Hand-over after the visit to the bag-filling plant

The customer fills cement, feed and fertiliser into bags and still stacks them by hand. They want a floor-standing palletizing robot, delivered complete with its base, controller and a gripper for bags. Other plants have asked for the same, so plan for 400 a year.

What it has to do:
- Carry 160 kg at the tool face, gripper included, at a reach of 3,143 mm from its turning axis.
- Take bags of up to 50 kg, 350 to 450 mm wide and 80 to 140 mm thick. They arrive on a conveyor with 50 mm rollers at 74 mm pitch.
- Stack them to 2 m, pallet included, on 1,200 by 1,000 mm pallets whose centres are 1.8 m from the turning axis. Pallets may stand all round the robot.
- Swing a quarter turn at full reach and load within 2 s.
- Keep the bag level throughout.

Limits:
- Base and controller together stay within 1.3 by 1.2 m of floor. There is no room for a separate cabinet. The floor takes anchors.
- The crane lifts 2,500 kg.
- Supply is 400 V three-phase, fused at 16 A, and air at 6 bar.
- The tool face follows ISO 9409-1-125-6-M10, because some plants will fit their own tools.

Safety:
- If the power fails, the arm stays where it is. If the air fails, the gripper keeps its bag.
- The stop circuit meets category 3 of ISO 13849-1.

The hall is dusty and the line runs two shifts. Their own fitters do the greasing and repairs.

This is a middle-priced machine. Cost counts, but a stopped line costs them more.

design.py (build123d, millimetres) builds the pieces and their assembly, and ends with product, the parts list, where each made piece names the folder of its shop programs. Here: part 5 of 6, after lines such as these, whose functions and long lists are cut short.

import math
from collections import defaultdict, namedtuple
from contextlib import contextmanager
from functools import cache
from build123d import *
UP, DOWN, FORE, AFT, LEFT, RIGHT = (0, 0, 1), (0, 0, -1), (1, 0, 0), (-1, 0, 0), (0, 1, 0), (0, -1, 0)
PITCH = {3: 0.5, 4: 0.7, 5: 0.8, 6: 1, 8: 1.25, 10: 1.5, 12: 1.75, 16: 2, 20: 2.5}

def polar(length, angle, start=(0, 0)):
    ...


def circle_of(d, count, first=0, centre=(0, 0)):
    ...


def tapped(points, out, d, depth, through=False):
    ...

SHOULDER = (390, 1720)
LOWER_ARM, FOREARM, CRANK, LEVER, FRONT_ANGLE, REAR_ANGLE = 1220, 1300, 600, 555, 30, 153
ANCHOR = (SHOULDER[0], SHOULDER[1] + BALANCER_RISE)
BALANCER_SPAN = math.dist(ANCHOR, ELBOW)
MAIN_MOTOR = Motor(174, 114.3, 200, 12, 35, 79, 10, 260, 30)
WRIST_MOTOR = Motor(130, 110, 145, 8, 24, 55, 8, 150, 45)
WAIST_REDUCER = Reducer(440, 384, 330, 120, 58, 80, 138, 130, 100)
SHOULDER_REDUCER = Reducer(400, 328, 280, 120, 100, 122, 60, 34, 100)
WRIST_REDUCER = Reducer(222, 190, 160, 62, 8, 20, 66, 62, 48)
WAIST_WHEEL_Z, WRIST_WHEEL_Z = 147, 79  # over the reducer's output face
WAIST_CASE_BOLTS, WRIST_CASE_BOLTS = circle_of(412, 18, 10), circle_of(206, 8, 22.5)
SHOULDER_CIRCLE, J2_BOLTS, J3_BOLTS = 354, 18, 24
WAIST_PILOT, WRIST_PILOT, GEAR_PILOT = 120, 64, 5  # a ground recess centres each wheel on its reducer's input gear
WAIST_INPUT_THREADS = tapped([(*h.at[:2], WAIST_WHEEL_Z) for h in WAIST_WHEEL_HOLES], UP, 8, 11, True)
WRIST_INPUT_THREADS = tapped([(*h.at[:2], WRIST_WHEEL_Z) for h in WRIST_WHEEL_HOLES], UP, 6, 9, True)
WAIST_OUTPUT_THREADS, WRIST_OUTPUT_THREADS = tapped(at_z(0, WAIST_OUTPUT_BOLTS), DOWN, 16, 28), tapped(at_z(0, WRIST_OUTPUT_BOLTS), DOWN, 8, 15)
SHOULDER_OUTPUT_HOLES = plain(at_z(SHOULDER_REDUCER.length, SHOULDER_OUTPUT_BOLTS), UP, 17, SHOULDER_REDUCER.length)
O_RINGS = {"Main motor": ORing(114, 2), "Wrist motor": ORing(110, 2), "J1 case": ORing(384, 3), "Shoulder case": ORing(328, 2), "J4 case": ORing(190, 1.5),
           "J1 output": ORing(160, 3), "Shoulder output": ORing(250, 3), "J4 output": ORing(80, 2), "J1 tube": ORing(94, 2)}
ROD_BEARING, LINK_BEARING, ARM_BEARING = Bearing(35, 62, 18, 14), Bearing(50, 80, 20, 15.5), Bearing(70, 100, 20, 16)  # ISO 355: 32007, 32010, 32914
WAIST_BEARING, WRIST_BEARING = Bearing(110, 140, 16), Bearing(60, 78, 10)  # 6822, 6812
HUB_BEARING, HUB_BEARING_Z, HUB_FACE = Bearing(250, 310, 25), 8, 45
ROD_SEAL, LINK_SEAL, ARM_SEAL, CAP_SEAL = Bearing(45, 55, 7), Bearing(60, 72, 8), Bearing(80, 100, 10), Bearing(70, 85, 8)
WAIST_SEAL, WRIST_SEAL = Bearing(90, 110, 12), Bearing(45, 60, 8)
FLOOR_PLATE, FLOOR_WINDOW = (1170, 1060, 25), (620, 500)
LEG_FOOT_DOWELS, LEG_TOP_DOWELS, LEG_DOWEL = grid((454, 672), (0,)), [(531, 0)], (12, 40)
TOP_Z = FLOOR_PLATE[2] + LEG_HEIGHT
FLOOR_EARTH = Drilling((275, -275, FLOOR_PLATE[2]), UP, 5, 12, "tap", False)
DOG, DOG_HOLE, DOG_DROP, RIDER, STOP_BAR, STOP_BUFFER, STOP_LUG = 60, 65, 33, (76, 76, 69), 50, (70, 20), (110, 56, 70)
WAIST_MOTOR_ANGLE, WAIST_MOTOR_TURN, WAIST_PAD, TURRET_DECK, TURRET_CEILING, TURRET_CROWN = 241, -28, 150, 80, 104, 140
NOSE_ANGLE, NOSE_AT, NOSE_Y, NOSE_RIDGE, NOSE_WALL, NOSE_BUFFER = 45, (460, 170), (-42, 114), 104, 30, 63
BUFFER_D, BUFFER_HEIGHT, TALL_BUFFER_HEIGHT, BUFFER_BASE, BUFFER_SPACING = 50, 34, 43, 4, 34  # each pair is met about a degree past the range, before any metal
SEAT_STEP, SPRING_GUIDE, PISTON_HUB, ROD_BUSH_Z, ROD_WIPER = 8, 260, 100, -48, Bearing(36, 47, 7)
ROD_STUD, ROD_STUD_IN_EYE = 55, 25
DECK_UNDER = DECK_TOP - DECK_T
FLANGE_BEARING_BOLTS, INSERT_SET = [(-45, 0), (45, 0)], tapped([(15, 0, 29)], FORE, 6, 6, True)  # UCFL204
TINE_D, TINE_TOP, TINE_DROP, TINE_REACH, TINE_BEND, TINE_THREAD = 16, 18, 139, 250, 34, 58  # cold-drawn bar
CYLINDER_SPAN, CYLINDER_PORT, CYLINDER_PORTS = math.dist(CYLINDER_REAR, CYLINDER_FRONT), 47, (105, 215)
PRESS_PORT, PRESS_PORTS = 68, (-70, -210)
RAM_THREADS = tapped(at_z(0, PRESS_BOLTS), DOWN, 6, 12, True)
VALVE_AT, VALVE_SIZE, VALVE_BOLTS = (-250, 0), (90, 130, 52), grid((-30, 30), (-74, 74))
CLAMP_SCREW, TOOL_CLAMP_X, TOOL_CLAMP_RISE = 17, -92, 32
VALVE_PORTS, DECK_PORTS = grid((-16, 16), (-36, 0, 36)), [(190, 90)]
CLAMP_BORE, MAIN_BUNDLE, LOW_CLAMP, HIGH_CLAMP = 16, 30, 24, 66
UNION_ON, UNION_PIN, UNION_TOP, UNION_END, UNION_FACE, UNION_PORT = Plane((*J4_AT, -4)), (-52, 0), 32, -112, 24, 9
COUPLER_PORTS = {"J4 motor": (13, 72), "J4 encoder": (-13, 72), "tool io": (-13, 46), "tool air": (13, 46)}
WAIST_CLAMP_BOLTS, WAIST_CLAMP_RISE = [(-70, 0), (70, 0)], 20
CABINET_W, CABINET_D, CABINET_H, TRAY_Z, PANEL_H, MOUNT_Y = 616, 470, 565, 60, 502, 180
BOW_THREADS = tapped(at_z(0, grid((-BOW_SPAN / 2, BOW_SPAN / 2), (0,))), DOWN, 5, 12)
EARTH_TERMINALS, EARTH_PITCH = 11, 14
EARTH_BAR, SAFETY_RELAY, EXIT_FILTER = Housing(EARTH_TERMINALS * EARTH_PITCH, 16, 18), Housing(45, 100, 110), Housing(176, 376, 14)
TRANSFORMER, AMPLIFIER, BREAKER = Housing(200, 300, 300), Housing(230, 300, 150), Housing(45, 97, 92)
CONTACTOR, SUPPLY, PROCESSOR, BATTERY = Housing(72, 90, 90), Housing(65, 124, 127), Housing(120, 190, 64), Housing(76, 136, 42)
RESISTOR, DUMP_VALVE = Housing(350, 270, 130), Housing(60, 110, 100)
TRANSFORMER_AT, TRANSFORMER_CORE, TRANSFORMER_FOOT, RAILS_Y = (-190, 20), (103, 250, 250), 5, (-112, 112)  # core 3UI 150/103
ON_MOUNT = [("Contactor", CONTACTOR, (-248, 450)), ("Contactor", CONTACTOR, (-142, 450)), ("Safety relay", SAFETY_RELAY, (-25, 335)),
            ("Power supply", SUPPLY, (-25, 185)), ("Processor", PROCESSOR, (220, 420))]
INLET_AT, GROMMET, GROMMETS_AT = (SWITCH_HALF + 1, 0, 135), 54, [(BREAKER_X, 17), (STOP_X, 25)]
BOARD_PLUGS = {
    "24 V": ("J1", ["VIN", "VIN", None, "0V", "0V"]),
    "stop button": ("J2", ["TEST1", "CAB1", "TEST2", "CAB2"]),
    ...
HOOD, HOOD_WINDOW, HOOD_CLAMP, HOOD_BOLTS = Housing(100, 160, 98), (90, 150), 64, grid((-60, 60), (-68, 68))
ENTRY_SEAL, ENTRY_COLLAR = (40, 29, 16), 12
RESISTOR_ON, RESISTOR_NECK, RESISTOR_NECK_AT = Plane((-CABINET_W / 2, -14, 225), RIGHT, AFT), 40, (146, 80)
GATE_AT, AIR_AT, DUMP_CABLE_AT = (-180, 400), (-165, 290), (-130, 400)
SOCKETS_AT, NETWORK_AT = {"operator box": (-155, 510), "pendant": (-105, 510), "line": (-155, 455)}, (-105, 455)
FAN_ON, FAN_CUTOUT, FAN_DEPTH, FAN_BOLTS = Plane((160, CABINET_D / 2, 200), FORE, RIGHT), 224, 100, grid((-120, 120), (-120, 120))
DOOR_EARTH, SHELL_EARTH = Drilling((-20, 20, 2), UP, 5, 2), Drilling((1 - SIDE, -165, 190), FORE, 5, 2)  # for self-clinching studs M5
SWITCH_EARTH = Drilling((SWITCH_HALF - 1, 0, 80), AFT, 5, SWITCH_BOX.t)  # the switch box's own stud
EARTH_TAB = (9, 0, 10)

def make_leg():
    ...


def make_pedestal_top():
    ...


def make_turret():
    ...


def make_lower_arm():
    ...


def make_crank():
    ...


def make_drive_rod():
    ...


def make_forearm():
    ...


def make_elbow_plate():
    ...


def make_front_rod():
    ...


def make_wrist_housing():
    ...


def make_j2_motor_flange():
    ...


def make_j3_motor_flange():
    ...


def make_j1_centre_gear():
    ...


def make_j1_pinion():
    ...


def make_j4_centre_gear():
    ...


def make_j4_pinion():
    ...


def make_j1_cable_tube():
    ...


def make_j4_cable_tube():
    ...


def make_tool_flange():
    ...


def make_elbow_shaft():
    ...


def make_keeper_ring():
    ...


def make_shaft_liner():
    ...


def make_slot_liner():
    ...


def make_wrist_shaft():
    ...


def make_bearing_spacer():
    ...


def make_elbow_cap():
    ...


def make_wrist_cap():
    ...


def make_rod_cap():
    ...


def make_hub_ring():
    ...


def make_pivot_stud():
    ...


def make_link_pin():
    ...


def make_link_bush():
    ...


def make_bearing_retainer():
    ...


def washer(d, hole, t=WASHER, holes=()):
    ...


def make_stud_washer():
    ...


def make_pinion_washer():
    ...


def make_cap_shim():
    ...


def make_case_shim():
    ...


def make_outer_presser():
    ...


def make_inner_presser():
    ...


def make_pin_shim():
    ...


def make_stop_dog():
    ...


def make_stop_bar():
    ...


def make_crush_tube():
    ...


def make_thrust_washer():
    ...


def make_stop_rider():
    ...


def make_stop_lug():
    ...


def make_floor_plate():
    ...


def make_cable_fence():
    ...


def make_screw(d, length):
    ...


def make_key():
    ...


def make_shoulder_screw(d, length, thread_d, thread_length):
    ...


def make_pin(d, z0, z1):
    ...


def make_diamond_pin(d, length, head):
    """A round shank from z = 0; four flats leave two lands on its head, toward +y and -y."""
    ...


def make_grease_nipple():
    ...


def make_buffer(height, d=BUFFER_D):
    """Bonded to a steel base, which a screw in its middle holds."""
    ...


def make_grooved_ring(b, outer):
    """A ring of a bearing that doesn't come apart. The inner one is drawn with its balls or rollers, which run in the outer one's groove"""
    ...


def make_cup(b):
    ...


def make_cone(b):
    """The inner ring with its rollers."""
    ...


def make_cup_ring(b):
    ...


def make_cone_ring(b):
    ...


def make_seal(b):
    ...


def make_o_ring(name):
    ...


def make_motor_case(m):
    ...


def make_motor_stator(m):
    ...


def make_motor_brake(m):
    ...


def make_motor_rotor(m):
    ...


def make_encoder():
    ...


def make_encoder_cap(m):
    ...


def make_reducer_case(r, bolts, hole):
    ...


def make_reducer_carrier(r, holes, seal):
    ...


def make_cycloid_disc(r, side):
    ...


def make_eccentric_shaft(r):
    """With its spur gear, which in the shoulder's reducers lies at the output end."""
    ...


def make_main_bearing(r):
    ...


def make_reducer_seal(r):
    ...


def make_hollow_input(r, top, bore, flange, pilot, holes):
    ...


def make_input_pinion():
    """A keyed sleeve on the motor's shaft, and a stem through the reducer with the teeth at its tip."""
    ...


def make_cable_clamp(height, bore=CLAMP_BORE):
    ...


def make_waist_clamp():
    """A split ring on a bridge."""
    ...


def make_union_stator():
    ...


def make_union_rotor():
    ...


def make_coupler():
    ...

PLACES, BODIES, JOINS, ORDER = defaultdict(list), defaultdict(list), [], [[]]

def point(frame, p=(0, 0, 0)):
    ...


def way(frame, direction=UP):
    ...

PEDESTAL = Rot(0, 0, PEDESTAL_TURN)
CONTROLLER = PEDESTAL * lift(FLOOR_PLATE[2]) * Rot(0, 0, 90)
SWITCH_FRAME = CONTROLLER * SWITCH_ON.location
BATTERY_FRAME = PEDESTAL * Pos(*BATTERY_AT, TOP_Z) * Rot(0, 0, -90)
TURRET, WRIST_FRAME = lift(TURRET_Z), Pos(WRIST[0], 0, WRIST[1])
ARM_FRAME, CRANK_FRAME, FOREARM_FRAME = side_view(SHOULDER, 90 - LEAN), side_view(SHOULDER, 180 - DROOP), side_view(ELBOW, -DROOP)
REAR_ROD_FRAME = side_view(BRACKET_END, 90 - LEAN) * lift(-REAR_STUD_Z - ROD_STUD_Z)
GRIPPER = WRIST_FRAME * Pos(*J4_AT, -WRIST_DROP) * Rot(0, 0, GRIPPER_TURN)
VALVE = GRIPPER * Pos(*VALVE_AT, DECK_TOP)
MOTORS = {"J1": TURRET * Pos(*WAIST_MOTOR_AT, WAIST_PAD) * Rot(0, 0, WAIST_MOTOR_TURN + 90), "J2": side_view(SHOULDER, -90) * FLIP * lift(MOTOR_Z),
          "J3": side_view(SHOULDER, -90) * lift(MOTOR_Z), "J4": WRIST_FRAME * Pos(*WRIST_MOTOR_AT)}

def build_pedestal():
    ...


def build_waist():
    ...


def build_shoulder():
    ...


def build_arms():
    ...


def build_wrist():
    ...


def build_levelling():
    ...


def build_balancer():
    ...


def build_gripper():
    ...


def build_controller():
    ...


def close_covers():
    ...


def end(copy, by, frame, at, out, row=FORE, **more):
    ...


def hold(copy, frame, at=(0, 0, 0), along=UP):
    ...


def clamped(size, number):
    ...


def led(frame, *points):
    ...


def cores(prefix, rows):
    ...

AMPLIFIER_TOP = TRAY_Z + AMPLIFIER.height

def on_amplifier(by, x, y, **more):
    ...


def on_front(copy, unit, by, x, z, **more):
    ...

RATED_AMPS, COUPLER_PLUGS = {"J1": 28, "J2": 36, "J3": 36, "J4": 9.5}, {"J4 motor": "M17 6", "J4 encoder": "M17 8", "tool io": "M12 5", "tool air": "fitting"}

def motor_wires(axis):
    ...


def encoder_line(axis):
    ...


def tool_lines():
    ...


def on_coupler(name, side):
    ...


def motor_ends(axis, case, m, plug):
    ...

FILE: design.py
def base_harness():
    """From the cabinet through J1. The motor leads lie singly in a loose sleeve, which hangs 0.6 m down the axis and then swings in a free loop."""
    ends = {"tool io out": on_front("Processor-1", PROCESSOR, "M12 5", 178, 350), "tool air out": end("Air inlet-1", "fitting", PLACES["Air inlet"][0], (0, 0, -34), DOWN),
            **{name: on_coupler(name, -1) for name in COUPLER_PORTS}}
    wires = []
    for k, axis in enumerate(MOTORS, 1):
        main = axis != "J4"
        ends |= motor_ends(axis, f"Main motor case-{k}", MAIN_MOTOR, "M40 6") if main else {}
        for name, by, x, row in (("motor", "M40 6" if main else "M17 6", 100, FORE), ("encoder", "D-sub 9", 165, LEFT)):
            ends[f"{axis} {name} out"] = on_amplifier(by, x, 95 - 55 * k, row=row, keyed=f"coding pin {k}")
        wires += motor_wires(axis)
    holds = {"fan-out": hold(None, CONTROLLER, (262, 0, 372), AFT), "entry": hold("Entry seal-1", PLACES["Entry seal"][0], (0, 0, ENTRY_SEAL[2] / 2)),
             "wall": hold("Wall clamp-1", PLACES["Wall clamp"][0], (0, 0, HOOD_CLAMP), FORE),
             "waist": hold("Waist clamp-1", TURRET, (0, 0, TURRET_CROWN + WAIST_CLAMP_RISE)), "J2 cheek": clamped("Cheek", 1), "J3 cheek": clamped("Cheek", 2),
             "post foot": hold(None, TURRET, (-30, 225, 140), (-1, 1, 0))}
    runs = [[f"{name} out", length, "fan-out"] for name, length in (
        ("J1 motor", 210), ("J2 motor", 205), ("J3 motor", 220), ("J4 motor", 260), ("J1 encoder", 180), ("J2 encoder", 175), ("J3 encoder", 190), ("J4 encoder", 225),
        ("tool io", 130), ("tool air", 220))]
    runs += [["fan-out", 170, "entry"], ["entry", 525, *led(CONTROLLER, (372, 20, 175), (372, 82, 140), (372, 150, 185)), "wall"],
             ["wall", 1300, *led(CONTROLLER, (345, 155, 620), (200, 80, 690), (40, 10, 750), (0, 0, 850)), (0, 0, TOP_Z), "waist"],
             ["waist", 195, "J1 motor"], ["waist", 225, "J1 encoder"], ["waist", 315, *led(TURRET, (-14, 70, 236), (-14, 165, 180)), "post foot"]]
    runs += [["post foot", length, name] for name, length in zip(COUPLER_PORTS, (135, 155, 155, 170))]
    for axis, side in (("J2", 1), ("J3", -1)):
        runs.append(["waist", 410, *led(TURRET, (6, side * 70, 238), (20, side * 170, 215), (85, side * 226, 175)), f"{axis} cheek"])
        runs += [[f"{axis} cheek", length, *led(TURRET, (310, side * y, z)), f"{axis} {name}"] for name, length, y, z in (("motor", 450, 330, 130), ("encoder", 430, 270, 205))]
    return {"name": "Base", "after": "@batteries", "ends": ends, "holds": holds, "wires": wires, "cables": [*map(encoder_line, MOTORS), *tool_lines()],
            "runs": [run if any(word in run[0] + run[-1] for word in ("encoder", "tool")) else {"via": run, "cover": "sleeve"} for run in runs]}


def arm_harness():
    """From the coupler on the turret to the wrist. J4's leads lie singly, which bears the twist in the elbow shaft. The bundle is clamped untwisted in the middle of J3's range,
    so that it turns 68 degrees each way over 280 mm: 245 a metre, of the 295 that its thickest cable allows. The wrist's plugs go on after threading."""
    ends = {f"{name} out": on_coupler(name, 1) for name in COUPLER_PORTS} | motor_ends("J4", "Wrist motor case-1", WRIST_MOTOR, "M17 6")
    for name, side in (("tool io", -1), ("tool air", 1)):
        ends[name] = end("Union stator-1", COUPLER_PLUGS[name], PLACES["Union stator"][0], (UNION_FACE, side * UNION_PORT, 20), FORE, LEFT)
    for name in COUPLER_PORTS:
        ends[name]["fitted_in_place"] = True
    holds = {"post": clamped("High", 1), **{f"rod {k}": clamped("Low", k) for k in (1, 2, 3)}, "plate": clamped("High", 4), "forearm": clamped("High", 2), "wrist": clamped("High", 3)}
    runs = [[f"{name} out", length, "post"] for name, length in zip(COUPLER_PORTS, (99, 105, 120, 160))]
    runs += [{"via": ["post", 665, *led(REAR_ROD_FRAME, (0, 0, -110)), "rod 1"], "cover": "grey sleeve"},
             {"via": ["rod 1", 321, "rod 2", 321, "rod 3"], "cover": "yellow sleeve"},
             {"via": ["rod 3", 690, *led(REAR_ROD_FRAME, (LOWER_ARM, 0, -120)), "plate"], "cover": "grey sleeve"},
             {"via": ["plate", 1820, *led(FOREARM_FRAME, (0, 0, -265), (0, 0, -60), (0, 70, 0), (110, 185, 0), (600, 120, 0), (730, 150, 0), (850, 150, -70)), "forearm"], "cover": "yellow sleeve"},
             {"via": ["forearm", 740, *led(WRIST_FRAME, (-60, 210, 50), (110, 285, 62), (245, 170, 64)), "wrist"], "cover": "grey sleeve"},
             ["wrist", 175, "J4 motor"], ["wrist", 185, "J4 encoder"],
             ["wrist", 250, *led(WRIST_FRAME, (280, 0, 72), (365, -9, 58)), "tool io"], ["wrist", 240, *led(WRIST_FRAME, (275, 15, 78), (345, 15, 62)), "tool air"]]
    return {"name": "Arm", "after": "@batteries", "ends": ends, "holds": holds, "runs": runs,
            "wires": motor_wires("J4"), "cables": [encoder_line("J4"), *tool_lines()]}


def tool_harness():
    """From the rotary union's rotor to the valves; it turns with the gripper, untwisted."""
    ends = {}
    for name, by, side in (("tool io", "lead", 1), ("tool air", "fitting", -1)):
        ends[f"{name} out"] = end("Union rotor-1", by, PLACES["Union rotor"][0], (0, side * UNION_PORT, UNION_END), DOWN, pitch=1, after="@wrist")
        ends[name] = end("Valve block-1", COUPLER_PLUGS[name], VALVE, (VALVE_SIZE[0] / 2, side * 14, 18), FORE, LEFT)
    return {"name": "Tool", "after": "@batteries", "ends": ends, "holds": {"tool": hold("Tool clamp-1", PLACES["Tool clamp"][0], (0, 0, TOOL_CLAMP_RISE), FORE)}, "cables": tool_lines(),
            "runs": [["tool io out", 140, "tool", 77, "tool io"], ["tool air out", 140, "tool", 120, "tool air"]]}


def lead(name, a, b, length, wires=(), cable=None, via=(), holds=None, pins=None):
    """One run between two ends. wires: net, size and colour, amps, pin to like pin or to those pins of b."""
    return {"name": name, "after": "@batteries", "ends": {"a": a, "b": b}, "holds": holds or {}, "runs": [{"via": ["a", length, *via, "b"], **({"cover": "sleeve"} if len(wires) > 1 else {})}],
            "wires": [[net, f"a.{k}", f"b.{pins[k - 1] if pins else k}", size, amps] for k, (net, size, amps) in enumerate(wires, 1)], "cables": [{**cable, "from": "a", "to": "b"}] if cable else []}


BOARD_AMPS = {"VIN": 6.3, "24 V 0V": 6.3, "BRAKE": 4.5, "LOGIC": 1.2, "amplifier 0V": 5.7, "CPU": 1.3, "IO": 3.5, "processor 0V": 2.4, "0V": 1.3, "FAN": 0.8, "SAFE": 0.2, "COIL": 0.3, "KM1": 0.3, "KM2": 0.3}


def controller_harnesses():
    def phases(rail, size, amps):
        return [(f"{rail} L{k}", f"{size} mm2 black 600 V", amps) for k in (1, 2, 3)]

    def terminals(copy, at, out=UP, row=FORE, pitch=16):
        return end(copy, "ferrule", CONTROLLER, at, out, row, pitch=pitch)

    def board(plug):
        return {"board": "Stop board-1", "ref": BOARD_PLUGS[plug][0]}

    def control(plug, size=0.5):
        return [(net, f"{size} mm2 {'white' if net == '0V' else 'blue'}", BOARD_AMPS.get(f"{plug} {net}", BOARD_AMPS.get(net, 0.05))) for net in BOARD_PLUGS[plug][1] if net]

    def pins(plug):
        return [k for k, net in enumerate(BOARD_PLUGS[plug][1], 1) if net]

    def multicore(rows, size, d, screened="screened ", first_pins=range(1, 15)):
        return {"kind": f"{len(rows)}x{size} {screened}cable", "d": d, "cores": [[net, str(first_pins[k]), str(k + 1), "black", amps] for k, (net, _, amps) in enumerate(rows)]}

    def socket(name):
        k = list(SOCKETS_AT).index(name)
        return end(f"Signal socket-{k + 1}", "solder", PLACES["Signal socket"][k], (0, 0, -20), DOWN, pitch=1.4)

    def through(name, k=1, z=4):
        return {f"{name.lower()} {k}": hold(f"{name}-{k}", PLACES[name][k - 1], (0, 0, z))}

    def earth(k):
        return end("Earth bar-1", "ferrule", PLACES["Earth bar"][0], (EARTH_PITCH * (k - (EARTH_TERMINALS - 1) / 2), 0, EARTH_BAR.height), UP)

    def bond(name, k, to, length, *via, size=6):
        return lead(f"{name} earth", earth(k), to, length, [("PE", f"{size} mm2 green-yellow", 0)], via=led(CONTROLLER, *via))

    def on_transformer(y, out, pitch=14):
        return end("Transformer-1", "ferrule", PLACES["Transformer"][0], (22 * out[0], y, TRANSFORMER.height - 18), out, LEFT, pitch=pitch)

    def on_breaker(out):
        return end("Breaker-1", "ferrule", PLACES["Breaker"][0], (0, out[1] * BREAKER.depth / 2, BREAKER.height / 2), out, pitch=14)

    def on_supply(x, y, **more):
        return end("Power supply-1", "ferrule", PLACES["Power supply"][0], (x, y, SUPPLY.height), UP, **more)

    def on_resistor(y, pitch=6):
        return end("Braking resistor-1", "lead", PLACES["Braking resistor"][0], (RESISTOR_NECK_AT[0], RESISTOR_NECK_AT[1] + y, -8), DOWN, pitch=pitch)

    def thermostat(name):
        return [(f"{name} thermostat {k}", "0.5 mm2 blue silicone", 0.01) for k in (1, 2)]

    def on_floor(y):
        return {"by": "open", "at": point(CONTROLLER, (850, y, 8 - FLOOR_PLATE[2])), "out": way(CONTROLLER, AFT)}

    first, second, relay, face = ON_MOUNT[0][2][0], ON_MOUNT[1][2][0], ON_MOUNT[2][2], MOUNT_Y - CONTACTOR.height
    mains = [("mains L1", "brown", 11), ("mains L2", "black", 11), ("mains L3", "grey", 11), ("PE", "green-yellow", 0)]
    signals = [("line 24V", None, 0.5), ("line 0V", None, 3), *((f"line {way} {k}", None, amps) for way, amps in (("in", 0.01), ("out", 0.5)) for k in range(1, 6))]
    return [
        {"name": "Mains", "after": "@batteries", "holds": through("Mains gland", z=10),
         "ends": {"supply": on_floor(-215), "strip": {**hold(None, SWITCH_FRAME, (INLET_AT[0] - 34, *INLET_AT[1:]), AFT), "by": "strip"}, "breaker": on_breaker(LEFT), "earth": earth(9)},
         "runs": [["supply", 1095, *led(CONTROLLER, (620, -215, 30), (450, -215, 250), (400, -190, 640)), "mains gland 1", 44, "strip"], {"via": ["strip", 145, "breaker"], "cover": "sleeve"},
                  ["strip", 770, *led(SWITCH_FRAME, (37, 35, 90), (37, 35, -20)), *led(CONTROLLER, (60, -185, 400), (0, -185, 250)), "earth"]],
         "cables": [{"kind": "4x2.5 cable", "d": 11, "from": "supply", "to": "strip", "cores": [[net, str(k), str(k), colour, amps] for k, (net, colour, amps) in enumerate(mains, 1)]}],
         "wires": [[net, f"strip.{k}", "earth.1" if net == "PE" else f"breaker.{k}", f"2.5 mm2 {colour}", amps] for k, (net, colour, amps) in enumerate(mains, 1)]},
        lead("Pedestal earth", earth(0), end("Earth screw-1", "ring M5", PEDESTAL, FLOOR_EARTH.at, AFT, UP), 120, [("PE", "6 mm2 green-yellow", 0)],
             via=["small gland 2", 115], holds=through("Small gland", 2)),
        bond("Shell", 1, end("Clinch stud-1", "ring M5", CONTROLLER, SHELL_EARTH.at, DOWN, FORE), 205),
        bond("Resistor", 2, on_resistor(-12), 315, size=2.5),
        bond("Transformer", 3, end("Transformer-1", "ferrule", PLACES["Transformer"][0], (30, -TRANSFORMER_CORE[1] / 2, 235), RIGHT), 265),
        bond("Door", 4, end("Earth tab-1", "spade 6.3", PLACES["Earth tab"][0], EARTH_TAB, UP), 380, (-70, -150, 345), size=2.5),
        bond("Supply", 5, on_supply(-22, -45), 275, size=1.5),
        bond("0 V", 6, on_supply(-25, 45), 315, size=2.5),
        bond("Processor", 7, end("Processor-1", "ferrule", PLACES["Processor"][0], (-PROCESSOR.width / 2, -70, 45), AFT, UP), 555, (-10, -60, 260), (40, 90, 340), size=2.5),
        bond("Amplifier", 8, terminals("Servo amplifier-1", (48, -90, AMPLIFIER_TOP)), 315, (-20, -120, 200), (10, -95, 275)),
        lead("Switch box earth", earth(10), end("Clinch stud-2", "ring M5", SWITCH_FRAME, SWITCH_EARTH.at, DOWN, AFT), 680, [("PE", "2.5 mm2 green-yellow", 0)],
             via=[*led(CONTROLLER, (14, -185, 250), (74, -185, 400)), *led(SWITCH_FRAME, (52, 14, -15))]),
        lead("Primary", on_breaker(RIGHT), on_transformer(-90, FORE), 435, phases("400 V", 2.5, 11)),
        lead("Secondary", on_transformer(-60, AFT), terminals("Contactor-1", (first, face, 422), RIGHT), 180, phases("200 V", 6, 22)),
        lead("Contactor link", terminals("Contactor-1", (first, 130, 495), row=LEFT), terminals("Contactor-2", (second, 130, 495), row=LEFT), 160, phases("link", 6, 22)),
        lead("Servo power", terminals("Contactor-2", (second, face, 422), RIGHT), terminals("Servo amplifier-1", (48, -30, AMPLIFIER_TOP), row=LEFT), 355, phases("servo", 6, 22)),
        lead("Control power", on_transformer(-5, FORE, 10), on_supply(10, -45, pitch=10), 305, phases("control", 1.5, 1.8)[:2]),
        lead("Transformer thermostat", on_transformer(-45, FORE, 6), terminals("Servo amplifier-1", (33, -70, 180), AFT, LEFT, 5), 285, thermostat("transformer")),
        lead("Braking", on_resistor(10), terminals("Servo amplifier-1", (48, -150, AMPLIFIER_TOP), row=LEFT), 420, [(net, "2.5 mm2 black silicone 600 V", 15) for net in ("DC link", "chopper")]),
        lead("Resistor thermostat", on_resistor(-1, 4), terminals("Servo amplifier-1", (33, -150, 180), AFT, LEFT, 5), 375, thermostat("resistor")),
        lead("24 V", on_supply(8, 45, pitch=10), board("24 V"), 345, control("24 V", 1.5), pins=pins("24 V")),
        lead("Gate", {**board("gate"), "fitted_in_place": True}, on_floor(GATE_AT[0]), 585,
             via=["gate gland 1", 735], holds=through("Gate gland", z=6), cable=multicore(control("gate"), 0.75, 6.4, "")),
        lead("Dump valve", {**board("dump valve"), "fitted_in_place": True}, end("Dump valve-1", "M12 5", PLACES["Dump valve"][0], (18, DUMP_VALVE.depth / 2, 70), LEFT), 450,
             via=["small gland 4", 195], holds=through("Small gland", 4), cable=multicore(control("dump valve"), 0.25, 5, "", pins("dump valve"))),
        lead("Air supply", end("Dump valve-1", "fitting", PLACES["Dump valve"][0], (-15, DUMP_VALVE.depth / 2, 85), LEFT), end("Air inlet-1", "fitting", PLACES["Air inlet"][0], (0, 0, 22), UP), 120,
             cable={"kind": "PU hose 8x6", "d": 8}),
        lead("Stop button", board("stop button"), end("Stop button-1", "ferrule", PLACES["Stop button"][0], (0, 0, -48), DOWN, pitch=5), 600, control("stop button"), via=led(SWITCH_FRAME, (52, 35, -15))),
        lead("Safety relay", board("safety relay"), terminals("Safety relay-1", (relay[0], MOUNT_Y - SAFETY_RELAY.height, relay[1]), RIGHT, UP, 5), 195, control("safety relay")),
        lead("Operator box", board("operator box"), socket("operator box"), 490, cable=multicore(control("operator box"), 0.5, 8.6, "")),
        lead("Pendant", board("pendant"), socket("pendant"), 415, cable=multicore(control("pendant"), 0.5, 10)),
        # Wired on the bench, before the panel goes in. Each contactor's terminals: coil, mirror contact, fourth pole
        {"name": "Contactors", "after": "Contactor-2", "holds": {"fork": hold(None, CONTROLLER, (-95, 35, 475), AFT)},
         "runs": [{"via": run, "cover": "sleeve"} for run in (["coils", 140, "fork"], ["poles", 235, "fork"], ["fork", 185, "KM1"], ["fork", 75, "KM2"])],
         "ends": {"coils": board("contactors"), "poles": board("brake poles"),
                  "KM1": terminals("Contactor-1", (first, face, 478), RIGHT, pitch=8), "KM2": terminals("Contactor-2", (second, face, 478), RIGHT, pitch=8)},
         "wires": [*([net, f"coils.{k + 1}", f"KM{k // 5 + 1}.{k % 5 + 1}", "0.5 mm2 blue", 0.25] for k, net in enumerate(BOARD_PLUGS["contactors"][1]) if net),
                   *([*wire, "1.5 mm2 blue", BOARD_AMPS["BRAKE"]] for wire in (("HOLD", "poles.3", "KM1.5"), ("CHAIN", "KM1.6", "KM2.5"), ("BRAKE", "KM2.6", "poles.1")))]},
        lead("Amplifier control", board("amplifier"), on_amplifier("pluggable 5.08 4", 52, 35), 315, control("amplifier", 1.5), via=led(CONTROLLER, (25, 50, 400))),
        lead("Processor", board("processor"), on_front("Processor-1", PROCESSOR, "pluggable 3.81 10", 240, 495, keyed="coding key"), 235, cable=multicore(control("processor"), 0.5, 8.8, first_pins=pins("processor"))),
        lead("Line", on_front("Processor-1", PROCESSOR, "Micro-Fit 2x6", 185, 455), socket("line"), 325, cable=multicore(signals, 0.5, 9, "")),
        lead("Network", on_front("Processor-1", PROCESSOR, "RJ45", 225, 440), end("Network socket-1", "RJ45", PLACES["Network socket"][0], (0, 0, -20), DOWN), 235, cable={"kind": "Cat6", "d": 6}),
        lead("Fan", board("fan"), end("Fan-1", "lead", CONTROLLER * FAN_ON.location, (-95, 95, FAN_DEPTH), UP, pitch=3), 200, control("fan")),
        lead("Servo bus", on_front("Processor-1", PROCESSOR, "RJ45", 238, 345), on_amplifier("RJ45", 238, 45), 145, cable={"kind": "Cat6", "d": 6}),
        lead("Battery", end("Battery holder-1", "JST XH 2", BATTERY_FRAME, (0, 22, -100), RIGHT), on_amplifier("JST XH 2", 135, 85, fitted_in_place=True), 135,
             via=["small gland 3", 415, "small gland 1", 375], holds=through("Small gland", 3) | through("Small gland"),
             cable={"kind": "2x0.34 cable", "d": 5, "cores": cores("battery", [("6V", "red", 0.01), ("0V", "black", 0.01)])}),
    ]


def gripper_harnesses():
    found, ports = [], iter(sorted(VALVE_PORTS, key=lambda p: (-p[1], p[0])))

    def hose(name, to, length, *via):
        found.append(lead(name, end("Valve block-1", "fitting", VALVE, (*next(ports), -18), DOWN), to, length, cable={"kind": "PU hose 6x4", "d": 6}, via=led(GRIPPER, *via)))

    def port(k, z):
        return end(f"Jaw cylinder-{k}", "fitting", PLACES["Jaw cylinder"][k - 1], (0, CYLINDER_PORT, z), LEFT)

    hose("Near jaw close", port(1, CYLINDER_PORTS[1]), 525, (-215, 85, -128), (-60, 160, -190), (90, 180, -205))
    hose("Near jaw open", port(1, CYLINDER_PORTS[0]), 385, (-180, 75, -135), (-10, 175, -156))
    for name, z, length in zip(("Press up", "Press down"), PRESS_PORTS[::-1], (305, 215)):
        hose(name, end("Press cylinder-1", "fitting", GRIPPER, (-PRESS_PORT, 0, DECK_UNDER + z), AFT, LEFT), length, (-205, -12 * (name == "Press up"), -135))
    hose("Far jaw close", port(2, CYLINDER_PORTS[1]), 280, (-225, -90, -130), (-170, -165, -175))
    hose("Far jaw open", port(2, CYLINDER_PORTS[0]), 330, (-180, -80, -125), (-75, -178, -145))
    for k, (name, side, length) in enumerate((("Near", 1, 350), ("Far", -1, 285)), 1):
        found.append(lead(f"{name} reed switch", end(f"Jaw cylinder-{k}", "lead", PLACES["Jaw cylinder"][k - 1], (0, -37, 122), DOWN, pitch=1), end("Valve block-1", "M8 3", VALVE, (0, side * 18, 0), DOWN, keyed="numbered"),
                          length, cable={"kind": "2x0.14 robot cable", "d": 3, "cores": cores(name, [("24V", "brown", 0.02), ("shut", "blue", 0.02)])}, via=led(GRIPPER, (-110, side * 40, -100), (-215, side * 22, -128))))
    return found


def harnesses():
    return [base_harness(), arm_harness(), tool_harness(), *controller_harnesses(), *gripper_harnesses()]


# ---- Pieces
YELLOW, BLACK_PAINT, BLACKENED = "#f0d010 paint", "#1c1c1e paint", "blackened steel"
MADE = [
    ("ductile iron", BLACK_PAINT, ["Leg", "Pedestal top"]),
    ("ductile iron", YELLOW, ["Turret", "Lower arm", "Crank", "Drive rod", "Forearm", "Rear rod", "Front rod"]),
    ("aluminium A356", YELLOW, ["Elbow plate", "Wrist housing"]),
    ("steel C45", YELLOW, ["J2 motor flange", "J3 motor flange", "Can lid", "Top eye", "Anchor eye", "Hub ring", "Bearing retainer"]),
    ("structural steel S355", YELLOW, ["Can tube", "Can head"]),
    ("steel C45", BLACK_PAINT, ["Stop lug", "Stop rider"]),
    ("acetal (POM)", "white plastic", ["Spring guide"]),
    ("PA12", "white plastic", ["Shaft liner", "Slot liner"]),
    ("alloy steel 42CrMo4", "steel", ["J1 centre gear", "J1 pinion", "J4 centre gear", "J4 pinion"]),
    ("alloy steel 42CrMo4", BLACKENED, ["Elbow shaft", "Wrist shaft", "Pivot stud", "Link pin", "Stop dog", "Stop bar"]),
    ("steel C45", BLACKENED, ["J1 cable tube", "J4 cable tube", "Tool flange", "Keeper ring", "Bearing spacer", "Elbow cap", "Wrist cap", "Rod cap", "Plate cap",
                              "Link bush", "Stud washer", "Pinion washer", "Spring plate", "Thrust washer", "Outer presser", "Inner presser"]),
    ("steel C45", "chrome", ["Balancer rod"]),
    ("spring steel", BLACKENED, ["Outer spring", "Inner spring"]),
    ("mild steel S235", BLACK_PAINT, ["Floor plate", "Crush tube"]),
    ("steel DC01", YELLOW, ["Elbow guard", "Post guard", "Cable fence", "Rod saddle"]),
    ("steel DC01", BLACK_PAINT, ["Cabinet shell", "Cabinet front", "Cabinet door", "Cabinet back", "Battery box half", "Battery lid", "Switch box", "Switch front", "Switch back"]),
    ("galvanised steel DX51D", "zinc steel", ["Mounting panel", "Cabinet tray", "Tray rail"]),
    ("FR4", "green plastic", ["Stop board"]),
    ("aluminium 6061-T6", "aluminium", ["Gripper adapter", "Deck spreader", "Gripper rail", "Slide plate", "Guide post", "Jaw arm", "Tine bar"]),
    ("aluminium 5052-H32", "aluminium", ["Gripper deck"]),
    ("stainless steel 304", "stainless steel", ["Tine", "Side guide", "Hold-down plate", "Cap shim", "Pin shim", "Case shim"]),
    ("alloy steel 42CrMo4", "chrome", ["Jaw shaft", "Push rod"]),
]


def female(holes):
    return [{"male": False, "d": h.d, "pitch": PITCH[h.d], "from": h.at, "to": tuple(Vector(h.at) - Vector(h.out) * h.depth)} for h in holes]


def thread(d, pitch, length, male=True):
    return [{"male": male, "d": d, "pitch": pitch, "from": [0, 0, 0], "to": [0, 0, length]}]

def pieces():
    found = {name: {"folder": name.lower().replace(" ", "_").replace("-", "_"), "material": material, "finish": finish} for material, finish, names in MADE for name in names}
    found["Tine"]["threads"] = thread(TINE_D, PITCH[TINE_D], -TINE_THREAD)
    found |= {name: {"bought": "ISO4762 " + name.split()[1], "finish": BLACKENED} for name in PLACES if name.startswith("Screw")}
    found |= {name: {"bought": standard} for name, standard in (
        ("Set screw", "ISO4026 M6x12"), ("Insert screw", "ISO4026 M6x6"), ("Tine nut", "ISO4032 M16"), ("Leg dowel", "ISO2338 12x40"), ("Deck washer", "ISO7089 M10"), ("Tool dowel", "ISO2338 10x24"),
        ("Clevis nut", "ISO7040 M10"), ("Guide screw", "ISO7380 M6x12"), ("Standoff", "STANDOFF M3x10"), ("Clinch nut", "CLINCH M5"),
        ("Earth screw", "ISO4762 M5x10"), ("Door screw", "ISO4762 M5x12"), ("Earth washer", "ISO7089 M5"), ("Clinch stud", "STUD M5x12"), ("Stud nut", "ISO4032 M5"), ("Transformer nut", "ISO4032 M8"))}
    found |= {f"{name} O-ring": {"bought": "ORING {:g}x{:g}".format(*ring), "material": "rubber NBR"} for name, ring in O_RINGS.items()}

    def buy(name, unit, grams, finish="steel", material="steel", threads=None):
        found[name] = {"bought": unit, "grams": grams, "finish": finish, "material": material, **({"threads": threads} if threads else {})}

    for size, m, unit, (case, stator, rotor, brake, cap) in (
            ("Main", MAIN_MOTOR, "AC servo motor 5.5 kW 40 N m 3000 rpm with shaft seal, 35 N m brake and absolute encoder", (5000, 13400, 8700, 5500, 150)),
            ("Wrist", WRIST_MOTOR, "AC servo motor 2.5 kW 12 N m 3000 rpm with shaft seal, 12 N m brake and absolute encoder", (2000, 2900, 2300, 2000, 90))):
        buy(f"{size} motor case", unit, case, "#18181a paint", "aluminium")
        buy(f"{size} motor stator", unit, stator, "copper")
        buy(f"{size} motor rotor", unit, rotor, threads=female(tapped([(0, 0, -m.shaft_length)], DOWN, 8, 22)))
        buy(f"{size} motor brake", unit, brake)
        buy(f"{size} encoder", unit, 160, "black plastic", "PBT-GF30")
        buy(f"{size} encoder cap", unit, cap, "#d8182c plastic", "PBT-GF30")
    for name, cases, unit, kg, output, inputs in (
            ("J1", ["J1"], "hollow cycloidal reducer RV-320C-35.61", 80, WAIST_OUTPUT_THREADS, WAIST_INPUT_THREADS),
            ("Shoulder", ["J2", "J3"], "cycloidal reducer 129:1, 4410 N m (RV-450E class), with a 400 mm flange", 70, [], []),
            ("J4", ["J4"], "hollow cycloidal reducer RV-50C-32.54", 14, WRIST_OUTPUT_THREADS, WRIST_INPUT_THREADS)):
        for case in cases:
            buy(f"{case} reducer case", unit, kg * 270, YELLOW if case == "J4" else BLACKENED)
        buy(f"{name} reducer carrier", unit, kg * 350, BLACKENED, threads=female(output))
        buy(f"{name} input gear", unit, kg * (40 if inputs else 10), threads=female(inputs))
        buy(f"{name} reducer seal", unit, kg * 4, "black rubber", "rubber NBR")
        for part, share in (("main bearing", 45), ("cycloid disc A", 90), ("cycloid disc B", 90), ("eccentric shaft", 20)):
            buy(f"{name} {part}", unit, kg * share)
    for name, unit, grams in (("Rod bearing", "tapered roller bearing 32007 X/DB, matched pair with setting rings", 220), ("Link bearing", "tapered roller bearing 32010 X/DB, matched pair with setting rings", 370),
                              ("Arm bearing", "tapered roller bearing 32914", 490), ("Hub bearing", "sealed crossed roller bearing CRBH25025", 5000),
                              ("J1 gear bearing", "ball bearing 6822", 500), ("J4 gear bearing", "ball bearing 6812", 100)):
        for part, share in (("cup", 0.4), ("cone", 0.6), ("cup ring", 0.04), ("cone ring", 0.04))[:4 if "pair" in unit else 2]:
            buy(f"{name} {part}", unit, round(share * grams))
    for name, size in (("Rod seal", ROD_SEAL), ("Link seal", LINK_SEAL), ("Arm seal", ARM_SEAL), ("Cap seal", CAP_SEAL), ("Rod wiper", ROD_WIPER), ("J1 tube seal", WAIST_SEAL), ("J4 tube seal", WRIST_SEAL)):
        buy(name, "radial lip seal {} x {} x {}".format(*size), round(size.outer * size.width / 30), "black rubber", "rubber NBR")
    buy("Rod stud", f"stud DIN 976 M20 x {ROD_STUD}, class 10.9, rolled thread", 115, BLACKENED, threads=thread(20, 2.5, -ROD_STUD))
    buy("Leg diamond pin", "diamond locating pin 12 x 40, hardened, shank p6, head 11.88 x 20", 28)
    buy("Tool diamond pin", "diamond locating pin 10 x 24, hardened, shank p6, head 9.88 x 8", 13)
    buy("Elbow key", "parallel key DIN 6885 A 12 x 8 x 40", 28)
    buy("Guide strip", "PTFE-bronze guide strip 10 x 1.5, cut from the roll", 30, "brown plastic", "PTFE")
    found["Guide strip"]["flexible"] = True
    buy("Ring buffer", "polyurethane ring buffer 70 x 50 x 20", 45, "black rubber", "TPU")
    buy("Nose buffer", "polyurethane stop buffer 63 x 34 on a steel base, centre hole for M10", 150, "black rubber", "TPU")
    buy("Arm coupler", "bulkhead coupler for two M17 plugs, one M12 plug and an 8 mm hose", 350, "aluminium", "aluminium")
    for part, grams in (("stator", 190), ("rotor", 160)):
        buy(f"Union {part}", "rotary union for 8 mm air hose, 10 bar, with a four-way slip ring 24 V 2 A", grams, "aluminium", "aluminium")
    buy("Clevis screw", "shoulder screw ISO 7379 12 x 30, M10", 50, BLACKENED, threads=[{**thread(10, 1.5, -46)[0], "from": [0, 0, -30]}])
    buy("Torque pin", "shoulder screw ISO 7379 8 x 16, M6", 14, BLACKENED, threads=[{**thread(6, 1, -27)[0], "from": [0, 0, -16]}])
    buy("Sealing plug", "expanding sealing plug 8 x 10", 3)
    buy("Grease nipple", "grease nipple DIN 71412 M6 x 1", 4, "zinc steel", threads=thread(6, 1, -6))
    buy("Buffer", "polyurethane stop buffer 50 x 34 on a steel base, centre hole for M10", 100, "black rubber", "TPU")
    buy("Tall buffer", "polyurethane stop buffer 50 x 43 on a steel base, centre hole for M10", 125, "black rubber", "TPU")
    buy("Rod bush", "plain bearing bush 36 x 44 x 60", 250, "bronze", "sintered bronze")
    buy("Wide washer", "wide washer 8.4 x 24 x 2", 6, "stainless steel", "stainless steel 304")
    for name, unit, grams in (("Low clamp", "hinged cable clamp 16, low foot", 20), ("High clamp", "hinged cable clamp 16, high foot", 30), ("Cheek clamp", "hinged cable clamp 15", 18),
                              ("Tool clamp", "hinged cable clamp 12", 16), ("Waist clamp", "split cable clamp 30 on a bridge", 60),
                              ("Wall clamp", "hinged cable clamp 30, high foot", 45), ("Cable entry", "split angled cable entry IP54 with gasket", 380)):
        buy(name, unit, grams, "black plastic", "PA6-GF30")
    buy("Entry seal", "split multi-hole sealing insert 40 x 16, IP54", 15, "black rubber", "rubber NBR")
    buy("Roof grommet", "open cable grommet for a 54 mm hole", 8, "black rubber", "rubber NBR")
    for name, unit, d, pitch, finish in (("Small gland", "cable gland M12", 12, 1.5, "black plastic"), ("Mains gland", "cable gland M25", 25, 1.5, "black plastic"),
                                         ("Gate gland", "cable gland M16", 16, 1.5, "black plastic"), ("Air inlet", "bulkhead union for 8 mm hose", 14, 1, "brass"),
                                         ("Signal socket", "coded panel socket M23, 17 poles, IP65", 25, 1.5, "brass"), ("Network socket", "RJ45 panel feed-through IP65", 20, 1.5, "black plastic"),
                                         ("Breaker handle", "door-coupling rotary handle IP65, padlockable, which lets go of the shaft only when off", 22, 1, "dark grey plastic"),
                                         ("Stop button", "latching emergency stop button 22 mm, two NC contacts 24 V 3 A", 22, 1, "red plastic")):
        buy(name, unit, 2 * d, finish, "brass" if finish == "brass" else "PA6", thread(d, pitch, -10))
        buy(f"{name} nut", f"lock nut M{d} x {pitch}", d // 2, "brass", "brass", thread(d, pitch, 5, False))
    for name, unit, grams, finish in (
            ("Transformer", "three-phase transformer 400 V to 200 V 7.5 kVA, 300 x 200 x 300, class H, with winding thermostats and a 6 A fused control tap", 60000, "dark grey paint"),
            ("Servo amplifier", "four-axis servo amplifier 200 V, 3 x 160 A and 40 A peak, with 24 V logic supply, stop and thermostat inputs, braking chopper and brake outputs", 13000, "aluminium"),
            ("Braking resistor", "braking resistor 6.8 ohm, 1.5 kW without a fan, in a slotted case with heat shield and thermostat", 7500, BLACK_PAINT),
            ("Dump valve", "two-channel safety exhaust valve 3/2, 24 V, G1/4, vented without current, with soft start, spool switches and silencer", 1100, "dark grey paint"),
            ("Breaker", "transformer-protection breaker 400 V, 9 to 12.5 A, set to 10.8 A, with door-coupling shaft", 450, "dark grey plastic"), ("Fan", "filter fan 24 V 19 W, 230 m3/h, IP54, with a G3 mat", 2000, "black plastic"),
            ("Safety relay", "safety relay 24 V, PL e: two channels with cross-fault detection, monitored reset, one instant and two off-delayed contacts", 300, "yellow plastic"),
            ("Filter frame", "exit filter IP54 with a G3 mat", 180, "black plastic"),
            ("Contactor", "four-pole contactor 40 A with mirror contact, coil 24 V with suppressor", 750, "grey plastic"),
            ("Power supply", "power supply 200 V to 24 V 480 W, with a 60 A surge that clears fuses", 1100, "aluminium"),
            ("Processor", "robot processor module 24 V 30 W with inputs and 0.5 A short-proof outputs on a supply of their own", 1200, "yellow plastic"), ("Battery holder", "encoder backup battery 6 V, four alkaline D cells in a holder with a 1 A fuse", 650, "black plastic")):
        buy(name, unit, grams, finish, "PC" if "plastic" in finish else "steel")
    buy("Filter mat", found["Filter frame"]["bought"], 15, "grey felt", "felt")
    buy("Door gasket", "self-adhesive closed-cell EPDM foam strip 20 x 3", 15, "black foam", "foam")
    buy("Bow handle", "bow handle 96 x 40, M5", 45, "aluminium", "aluminium", female(BOW_THREADS))
    buy("Earth tab", "earthing tab 6.3 x 0.8 with a toothed M5 eye", 1, "brass", "brass")
    buy("Toothed washer", "serrated lock washer DIN 6798 A 5.3", 0.3, BLACKENED)
    buy("Earth bar", "earth bar with eleven screw terminals", 295, "brass", "brass")
    buy("Flange housing", "flange bearing UCFL204", 330, "light grey paint", "cast iron")
    buy("Bearing insert", "flange bearing UCFL204", 120, threads=female(INSERT_SET))
    buy("Clevis foot", "clevis foot for a 63 mm cylinder", 130, "aluminium", "aluminium")
    buy("Jaw cylinder", "pneumatic cylinder 63 x 50 with spring end lock, rod eye, throttles and reed switch", 1400, "aluminium", "aluminium")
    buy("Jaw piston", "pneumatic cylinder 63 x 50 with spring end lock, rod eye, throttles and reed switch", 950, "chrome")
    buy("Press cylinder", "guided pneumatic cylinder 32 x 100", 2300, "aluminium", "aluminium")
    buy("Press ram", "guided pneumatic cylinder 32 x 100", 1200, "chrome", threads=female(RAM_THREADS))
    buy("Valve block", "valve terminal 24 V, 5/2 double-solenoid valves that vent back through the inlet, pressure switch and sensor inputs", 1100, "light grey plastic", "aluminium")
    return found


def hinge(name, on, moves, at, axis=LEFT, **more):
    return {"name": name, "type": "hinge", "on": on, "moves": moves, "at": at if len(at) == 3 else (at[0], 0, at[1]), "axis": axis, **more}


def slide(name, on, moves, frame, stroke):
    return {"name": name, "type": "slide", "on": on, "moves": moves, "at": point(frame), "axis": way(frame), "range": stroke}


def pin(first, second, at, y):
    return {"between": [first, second], "at": (at[0], y, at[1]), "axis": LEFT}


def balancer_stroke(lean):
    return round(math.dist(ANCHOR, polar(LOWER_ARM, 90 - lean, SHOULDER)) - BALANCER_SPAN, 1)


if __name__ == "__main__":
    for build in (build_pedestal, build_waist, build_shoulder, build_arms, build_wrist, build_levelling, build_balancer, build_gripper, build_controller, close_covers):
        build()
    assembly = Compound(children=[
        PLACES["Floor plate"][0] * make_floor_plate(),  # Floor plate-1
        *[place * piece for piece in [make_pin(LEG_DOWEL[0], 0, LEG_DOWEL[1])] for place in PLACES["Leg dowel"]],  # Leg dowel
        *[place * piece for piece in [make_diamond_pin(*LEG_DOWEL, LEG_DOWEL[1] / 2)] for place in PLACES["Leg diamond pin"]],  # Leg diamond pin
        *[place * piece for piece in [make_leg()] for place in PLACES["Leg"]],  # Leg
        *[place * piece for piece in [make_screw(16, 45)] for place in PLACES["Screw M16x45"]],  # Screw M16x45
        PLACES["Pedestal top"][0] * make_pedestal_top(),  # Pedestal top-1
        *[place * piece for piece in [make_screw(16, 70)] for place in PLACES["Screw M16x70"]],  # Screw M16x70
        PLACES["Stop bar"][0] * make_stop_bar(),  # Stop bar-1
        PLACES["Stop rider"][0] * make_stop_rider(),  # Stop rider-1
        *[place * piece for piece in [washer(STOP_BUFFER[0], STOP_BAR - 0.8, STOP_BUFFER[1])] for place in PLACES["Ring buffer"]],  # Ring buffer
        *[place * piece for piece in [make_thrust_washer()] for place in PLACES["Thrust washer"]],  # Thrust washer
        *[place * piece for piece in [make_crush_tube()] for place in PLACES["Crush tube"]],  # Crush tube
        *[place * piece for piece in [make_stop_lug()] for place in PLACES["Stop lug"]],  # Stop lug
        *[place * piece for piece in [make_screw(16, 100)] for place in PLACES["Screw M16x100"]],  # Screw M16x100
        PLACES["Turret"][0] * make_turret(),  # Turret-1
        PLACES["Stop dog"][0] * make_stop_dog(),  # Stop dog-1
        PLACES["J1 tube seal"][0] * make_seal(WAIST_SEAL),  # J1 tube seal-1
        PLACES["J1 case O-ring"][0] * make_o_ring("J1 case"),  # J1 case O-ring-1
        PLACES["J1 reducer case"][0] * make_reducer_case(WAIST_REDUCER, WAIST_CASE_BOLTS, 13.5),  # J1 reducer case-1
        PLACES["J1 reducer seal"][0] * make_reducer_seal(WAIST_REDUCER),  # J1 reducer seal-1
        PLACES["J1 reducer carrier"][0] * make_reducer_carrier(WAIST_REDUCER, WAIST_OUTPUT_THREADS, "J1 output"),  # J1 reducer carrier-1
        *[place * piece for piece in [make_main_bearing(WAIST_REDUCER)] for place in PLACES["J1 main bearing"]],  # J1 main bearing
        PLACES["J1 cycloid disc A"][0] * make_cycloid_disc(WAIST_REDUCER, 1),  # J1 cycloid disc A-1
        PLACES["J1 cycloid disc B"][0] * make_cycloid_disc(WAIST_REDUCER, -1),  # J1 cycloid disc B-1
        *[place * piece for piece in [make_eccentric_shaft(WAIST_REDUCER)] for place in PLACES["J1 eccentric shaft"]],  # J1 eccentric shaft
        PLACES["J1 input gear"][0] * make_hollow_input(WAIST_REDUCER, WAIST_WHEEL_Z, 100, 190, WAIST_PILOT, WAIST_INPUT_THREADS),  # J1 input gear-1
        PLACES["J1 output O-ring"][0] * make_o_ring("J1 output"),  # J1 output O-ring-1
        PLACES["J1 centre gear"][0] * make_j1_centre_gear(),  # J1 centre gear-1
        *[place * piece for piece in [make_screw(8, 35)] for place in PLACES["Screw M8x35"]],  # Screw M8x35
        PLACES["J1 gear bearing cup"][0] * make_grooved_ring(WAIST_BEARING, True),  # J1 gear bearing cup-1
        PLACES["J1 gear bearing cone"][0] * make_grooved_ring(WAIST_BEARING, False),  # J1 gear bearing cone-1
        *[place * piece for piece in [make_screw(12, 40)] for place in PLACES["Screw M12x40"]],  # Screw M12x40
        PLACES["J1 tube O-ring"][0] * make_o_ring("J1 tube"),  # J1 tube O-ring-1
        PLACES["J1 cable tube"][0] * make_j1_cable_tube(),  # J1 cable tube-1
        *[place * piece for piece in [make_screw(6, 20)] for place in PLACES["Screw M6x20"]],  # Screw M6x20
        *[place * piece for piece in [make_grease_nipple()] for place in PLACES["Grease nipple"]],  # Grease nipple
        *[place * piece for piece in [make_screw(6, 12)] for place in PLACES["Screw M6x12"]],  # Screw M6x12
        PLACES["Screw M8x12"][0] * make_screw(8, 12),  # Screw M8x12-1
        *[place * piece for piece in [make_motor_case(MAIN_MOTOR)] for place in PLACES["Main motor case"]],  # Main motor case
        *[place * piece for piece in [make_motor_stator(MAIN_MOTOR)] for place in PLACES["Main motor stator"]],  # Main motor stator
        *[place * piece for piece in [make_motor_brake(MAIN_MOTOR)] for place in PLACES["Main motor brake"]],  # Main motor brake
        *[place * piece for piece in [make_motor_rotor(MAIN_MOTOR)] for place in PLACES["Main motor rotor"]],  # Main motor rotor
        *[place * piece for piece in [make_encoder()] for place in PLACES["Main encoder"]],  # Main encoder
        *[place * piece for piece in [make_encoder_cap(MAIN_MOTOR)] for place in PLACES["Main encoder cap"]],  # Main encoder cap
        *[place * piece for piece in [make_o_ring("Main motor")] for place in PLACES["Main motor O-ring"]],  # Main motor O-ring
        PLACES["J1 pinion"][0] * make_j1_pinion(),  # J1 pinion-1
        *[place * piece for piece in [make_pinion_washer()] for place in PLACES["Pinion washer"]],  # Pinion washer
        *[place * piece for piece in [make_screw(8, 30)] for place in PLACES["Screw M8x30"]],  # Screw M8x30
        *[place * piece for piece in [make_screw(12, 35)] for place in PLACES["Screw M12x35"]],  # Screw M12x35
        *[place * piece for piece in [make_buffer(BUFFER_HEIGHT, NOSE_BUFFER)] for place in PLACES["Nose buffer"]],  # Nose buffer
        *[place * piece for piece in [make_screw(10, 16)] for place in PLACES["Screw M10x16"]],  # Screw M10x16
        PLACES["Waist clamp"][0] * make_waist_clamp(),  # Waist clamp-1
        *[place * piece for piece in [make_cable_clamp(LOW_CLAMP, 15)] for place in PLACES["Cheek clamp"]],  # Cheek clamp
        *[place * piece for piece in [make_screw(6, 16)] for place in PLACES["Screw M6x16"]],  # Screw M6x16
        *[place * piece for piece in [make_cable_clamp(HIGH_CLAMP)] for place in PLACES["High clamp"]],  # High clamp
        PLACES["Arm coupler"][0] * make_coupler(),  # Arm coupler-1
        PLACES["Cable fence"][0] * make_cable_fence(),  # Cable fence-1
        PLACES["Lower arm"][0] * make_lower_arm(),  # Lower arm-1
        *[place * piece for piece in [make_pin(8, -10, 0)] for place in PLACES["Sealing plug"]],  # Sealing plug
        *[place * piece for piece in [make_buffer(BUFFER_HEIGHT)] for place in PLACES["Buffer"]],  # Buffer
        *[place * piece for piece in [make_buffer(TALL_BUFFER_HEIGHT)] for place in PLACES["Tall buffer"]],  # Tall buffer
        *[place * piece for piece in [make_screw(10, 12)] for place in PLACES["Screw M10x12"]],  # Screw M10x12
        PLACES["Crank"][0] * make_crank(),  # Crank-1
        PLACES["Outer presser"][0] * make_outer_presser(),  # Outer presser-1
        PLACES["Hub bearing cup"][0] * make_grooved_ring(HUB_BEARING, True),  # Hub bearing cup-1
        PLACES["Hub bearing cone"][0] * make_grooved_ring(HUB_BEARING, False),  # Hub bearing cone-1
        PLACES["Inner presser"][0] * make_inner_presser(),  # Inner presser-1
        PLACES["Drive rod"][0] * make_drive_rod(),  # Drive rod-1
        *[place * piece for piece in [make_seal(LINK_SEAL)] for place in PLACES["Link seal"]],  # Link seal
        *[place * piece for piece in [make_cup(LINK_BEARING)] for place in PLACES["Link bearing cup"]],  # Link bearing cup
        *[place * piece for piece in [make_cone(LINK_BEARING)] for place in PLACES["Link bearing cone"]],  # Link bearing cone
        *[place * piece for piece in [make_cup_ring(LINK_BEARING)] for place in PLACES["Link bearing cup ring"]],  # Link bearing cup ring
        *[place * piece for piece in [make_cone_ring(LINK_BEARING)] for place in PLACES["Link bearing cone ring"]],  # Link bearing cone ring
        *[place * piece for piece in [make_bearing_retainer()] for place in PLACES["Bearing retainer"]],  # Bearing retainer
        *[place * piece for piece in [make_screw(4, 12)] for place in PLACES["Screw M4x12"]],  # Screw M4x12
        *[place * piece for piece in [make_link_bush()] for place in PLACES["Link bush"]],  # Link bush
        *[place * piece for piece in [make_pin_shim()] for place in PLACES["Pin shim"]],  # Pin shim
        *[place * piece for piece in [make_link_pin()] for place in PLACES["Link pin"]],  # Link pin
        PLACES["J2 reducer case"][0] * make_reducer_case(SHOULDER_REDUCER, circle_of(SHOULDER_CIRCLE, J2_BOLTS), 13.5),  # J2 reducer case-1
        *[place * piece for piece in [make_reducer_seal(SHOULDER_REDUCER)] for place in PLACES["Shoulder reducer seal"]],  # Shoulder reducer seal
        *[place * piece for piece in [make_reducer_carrier(SHOULDER_REDUCER, SHOULDER_OUTPUT_HOLES, "Shoulder output")] for place in PLACES["Shoulder reducer carrier"]],  # Shoulder reducer carrier
        *[place * piece for piece in [make_main_bearing(SHOULDER_REDUCER)] for place in PLACES["Shoulder main bearing"]],  # Shoulder main bearing
        *[place * piece for piece in [make_cycloid_disc(SHOULDER_REDUCER, 1)] for place in PLACES["Shoulder cycloid disc A"]],  # Shoulder cycloid disc A
        *[place * piece for piece in [make_cycloid_disc(SHOULDER_REDUCER, -1)] for place in PLACES["Shoulder cycloid disc B"]],  # Shoulder cycloid disc B
        *[place * piece for piece in [make_eccentric_shaft(SHOULDER_REDUCER)] for place in PLACES["Shoulder eccentric shaft"]],  # Shoulder eccentric shaft
        *[place * piece for piece in [make_o_ring("Shoulder output")] for place in PLACES["Shoulder output O-ring"]],  # Shoulder output O-ring
        *[place * piece for piece in [make_screw(16, 150)] for place in PLACES["Screw M16x150"]],  # Screw M16x150
        PLACES["J2 motor flange"][0] * make_j2_motor_flange(),  # J2 motor flange-1
        *[place * piece for piece in [make_o_ring("Shoulder case")] for place in PLACES["Shoulder case O-ring"]],  # Shoulder case O-ring
        *[place * piece for piece in [make_screw(12, 70)] for place in PLACES["Screw M12x70"]],  # Screw M12x70
        *[place * piece for piece in [make_input_pinion()] for place in PLACES["Shoulder input gear"]],  # Shoulder input gear
        *[place * piece for piece in [make_screw(8, 100)] for place in PLACES["Screw M8x100"]],  # Screw M8x100
        PLACES["Case shim"][0] * make_case_shim(),  # Case shim-1
        PLACES["J3 reducer case"][0] * make_reducer_case(SHOULDER_REDUCER, circle_of(SHOULDER_CIRCLE, J3_BOLTS), 13.5),  # J3 reducer case-1
        PLACES["J3 motor flange"][0] * make_j3_motor_flange(),  # J3 motor flange-1
        PLACES["Forearm"][0] * make_forearm(),  # Forearm-1
        PLACES["Elbow shaft"][0] * make_elbow_shaft(),  # Elbow shaft-1
        PLACES["Elbow key"][0] * make_key(),  # Elbow key-1
        PLACES["Slot liner"][0] * make_slot_liner(),  # Slot liner-1
        *[place * piece for piece in [make_seal(ARM_SEAL)] for place in PLACES["Arm seal"]],  # Arm seal
        *[place * piece for piece in [make_cup(ARM_BEARING)] for place in PLACES["Arm bearing cup"]],  # Arm bearing cup
        *[place * piece for piece in [make_cone(ARM_BEARING)] for place in PLACES["Arm bearing cone"]],  # Arm bearing cone
        *[place * piece for piece in [make_cap_shim()] for place in PLACES["Cap shim"]],  # Cap shim
        *[place * piece for piece in [make_elbow_cap()] for place in PLACES["Elbow cap"]],  # Elbow cap
        *[place * piece for piece in [make_seal(CAP_SEAL)] for place in PLACES["Cap seal"]],  # Cap seal
        *[place * piece for piece in [make_bearing_spacer()] for place in PLACES["Bearing spacer"]],  # Bearing spacer
        PLACES["Wrist housing"][0] * make_wrist_housing(),  # Wrist housing-1
        PLACES["J4 tube seal"][0] * make_seal(WRIST_SEAL),  # J4 tube seal-1
        PLACES["J4 case O-ring"][0] * make_o_ring("J4 case"),  # J4 case O-ring-1
        PLACES["J4 reducer case"][0] * make_reducer_case(WRIST_REDUCER, WRIST_CASE_BOLTS, 9),  # J4 reducer case-1
        PLACES["J4 reducer seal"][0] * make_reducer_seal(WRIST_REDUCER),  # J4 reducer seal-1
        PLACES["J4 reducer carrier"][0] * make_reducer_carrier(WRIST_REDUCER, WRIST_OUTPUT_THREADS, "J4 output"),  # J4 reducer carrier-1
        *[place * piece for piece in [make_main_bearing(WRIST_REDUCER)] for place in PLACES["J4 main bearing"]],  # J4 main bearing
        PLACES["J4 cycloid disc A"][0] * make_cycloid_disc(WRIST_REDUCER, 1),  # J4 cycloid disc A-1
        PLACES["J4 cycloid disc B"][0] * make_cycloid_disc(WRIST_REDUCER, -1),  # J4 cycloid disc B-1
        *[place * piece for piece in [make_eccentric_shaft(WRIST_REDUCER)] for place in PLACES["J4 eccentric shaft"]],  # J4 eccentric shaft
        PLACES["J4 input gear"][0] * make_hollow_input(WRIST_REDUCER, WRIST_WHEEL_Z, 52, 110, WRIST_PILOT, WRIST_INPUT_THREADS),  # J4 input gear-1
        PLACES["J4 output O-ring"][0] * make_o_ring("J4 output"),  # J4 output O-ring-1
        PLACES["J4 centre gear"][0] * make_j4_centre_gear(),  # J4 centre gear-1
        *[place * piece for piece in [make_screw(6, 25)] for place in PLACES["Screw M6x25"]],  # Screw M6x25
        PLACES["J4 gear bearing cup"][0] * make_grooved_ring(WRIST_BEARING, True),  # J4 gear bearing cup-1
        PLACES["J4 gear bearing cone"][0] * make_grooved_ring(WRIST_BEARING, False),  # J4 gear bearing cone-1
        PLACES["Tool flange"][0] * make_tool_flange(),  # Tool flange-1
        PLACES["J4 cable tube"][0] * make_j4_cable_tube(),  # J4 cable tube-1
        *[place * piece for piece in [make_screw(8, 25)] for place in PLACES["Screw M8x25"]],  # Screw M8x25
        PLACES["Screw M6x8"][0] * make_screw(6, 8),  # Screw M6x8-1
        PLACES["Union stator"][0] * make_union_stator(),  # Union stator-1
        PLACES["Union rotor"][0] * make_union_rotor(),  # Union rotor-1
        PLACES["Torque pin"][0] * make_shoulder_screw(8, 16, 6, 11),  # Torque pin-1
        PLACES["Wrist motor case"][0] * make_motor_case(WRIST_MOTOR),  # Wrist motor case-1
        PLACES["Wrist motor stator"][0] * make_motor_stator(WRIST_MOTOR),  # Wrist motor stator-1
        PLACES["Wrist motor brake"][0] * make_motor_brake(WRIST_MOTOR),  # Wrist motor brake-1
        PLACES["Wrist motor rotor"][0] * make_motor_rotor(WRIST_MOTOR),  # Wrist motor rotor-1
        PLACES["Wrist encoder"][0] * make_encoder(),  # Wrist encoder-1
        PLACES["Wrist encoder cap"][0] * make_encoder_cap(WRIST_MOTOR),  # Wrist encoder cap-1
        PLACES["Wrist motor O-ring"][0] * make_o_ring("Wrist motor"),  # Wrist motor O-ring-1
        PLACES["J4 pinion"][0] * make_j4_pinion(),  # J4 pinion-1
        PLACES["Wrist shaft"][0] * make_wrist_shaft(),  # Wrist shaft-1
        *[place * piece for piece in [make_wrist_cap()] for place in PLACES["Wrist cap"]],  # Wrist cap
        *[place * piece for piece in [make_pivot_stud()] for place in PLACES["Pivot stud"]],  # Pivot stud
        PLACES["Front rod"][0] * make_front_rod(),  # Front rod-1
        *[place * piece for piece in [make_seal(ROD_SEAL)] for place in PLACES["Rod seal"]],  # Rod seal
        *[place * piece for piece in [make_cup(ROD_BEARING)] for place in PLACES["Rod bearing cup"]],  # Rod bearing cup
        *[place * piece for piece in [make_cone(ROD_BEARING)] for place in PLACES["Rod bearing cone"]],  # Rod bearing cone
        *[place * piece for piece in [make_cup_ring(ROD_BEARING)] for place in PLACES["Rod bearing cup ring"]],  # Rod bearing cup ring
        *[place * piece for piece in [make_cone_ring(ROD_BEARING)] for place in PLACES["Rod bearing cone ring"]],  # Rod bearing cone ring
        *[place * piece for piece in [make_stud_washer()] for place in PLACES["Stud washer"]],  # Stud washer
        *[place * piece for piece in [make_screw(12, 100)] for place in PLACES["Screw M12x100"]],  # Screw M12x100
        *[place * piece for piece in [make_rod_cap()] for place in PLACES["Rod cap"]],  # Rod cap
        *[place * piece for piece in [make_screw(4, 16)] for place in PLACES["Screw M4x16"]],  # Screw M4x16
        PLACES["Elbow plate"][0] * make_elbow_plate(),  # Elbow plate-1
        PLACES["Hub ring"][0] * make_hub_ring(),  # Hub ring-1
        PLACES["Keeper ring"][0] * make_keeper_ring(),  # Keeper ring-1
        *[place * piece for piece in [make_screw(4, 20)] for place in PLACES["Screw M4x20"]],  # Screw M4x20
        PLACES["Shaft liner"][0] * make_shaft_liner(),  # Shaft liner-1
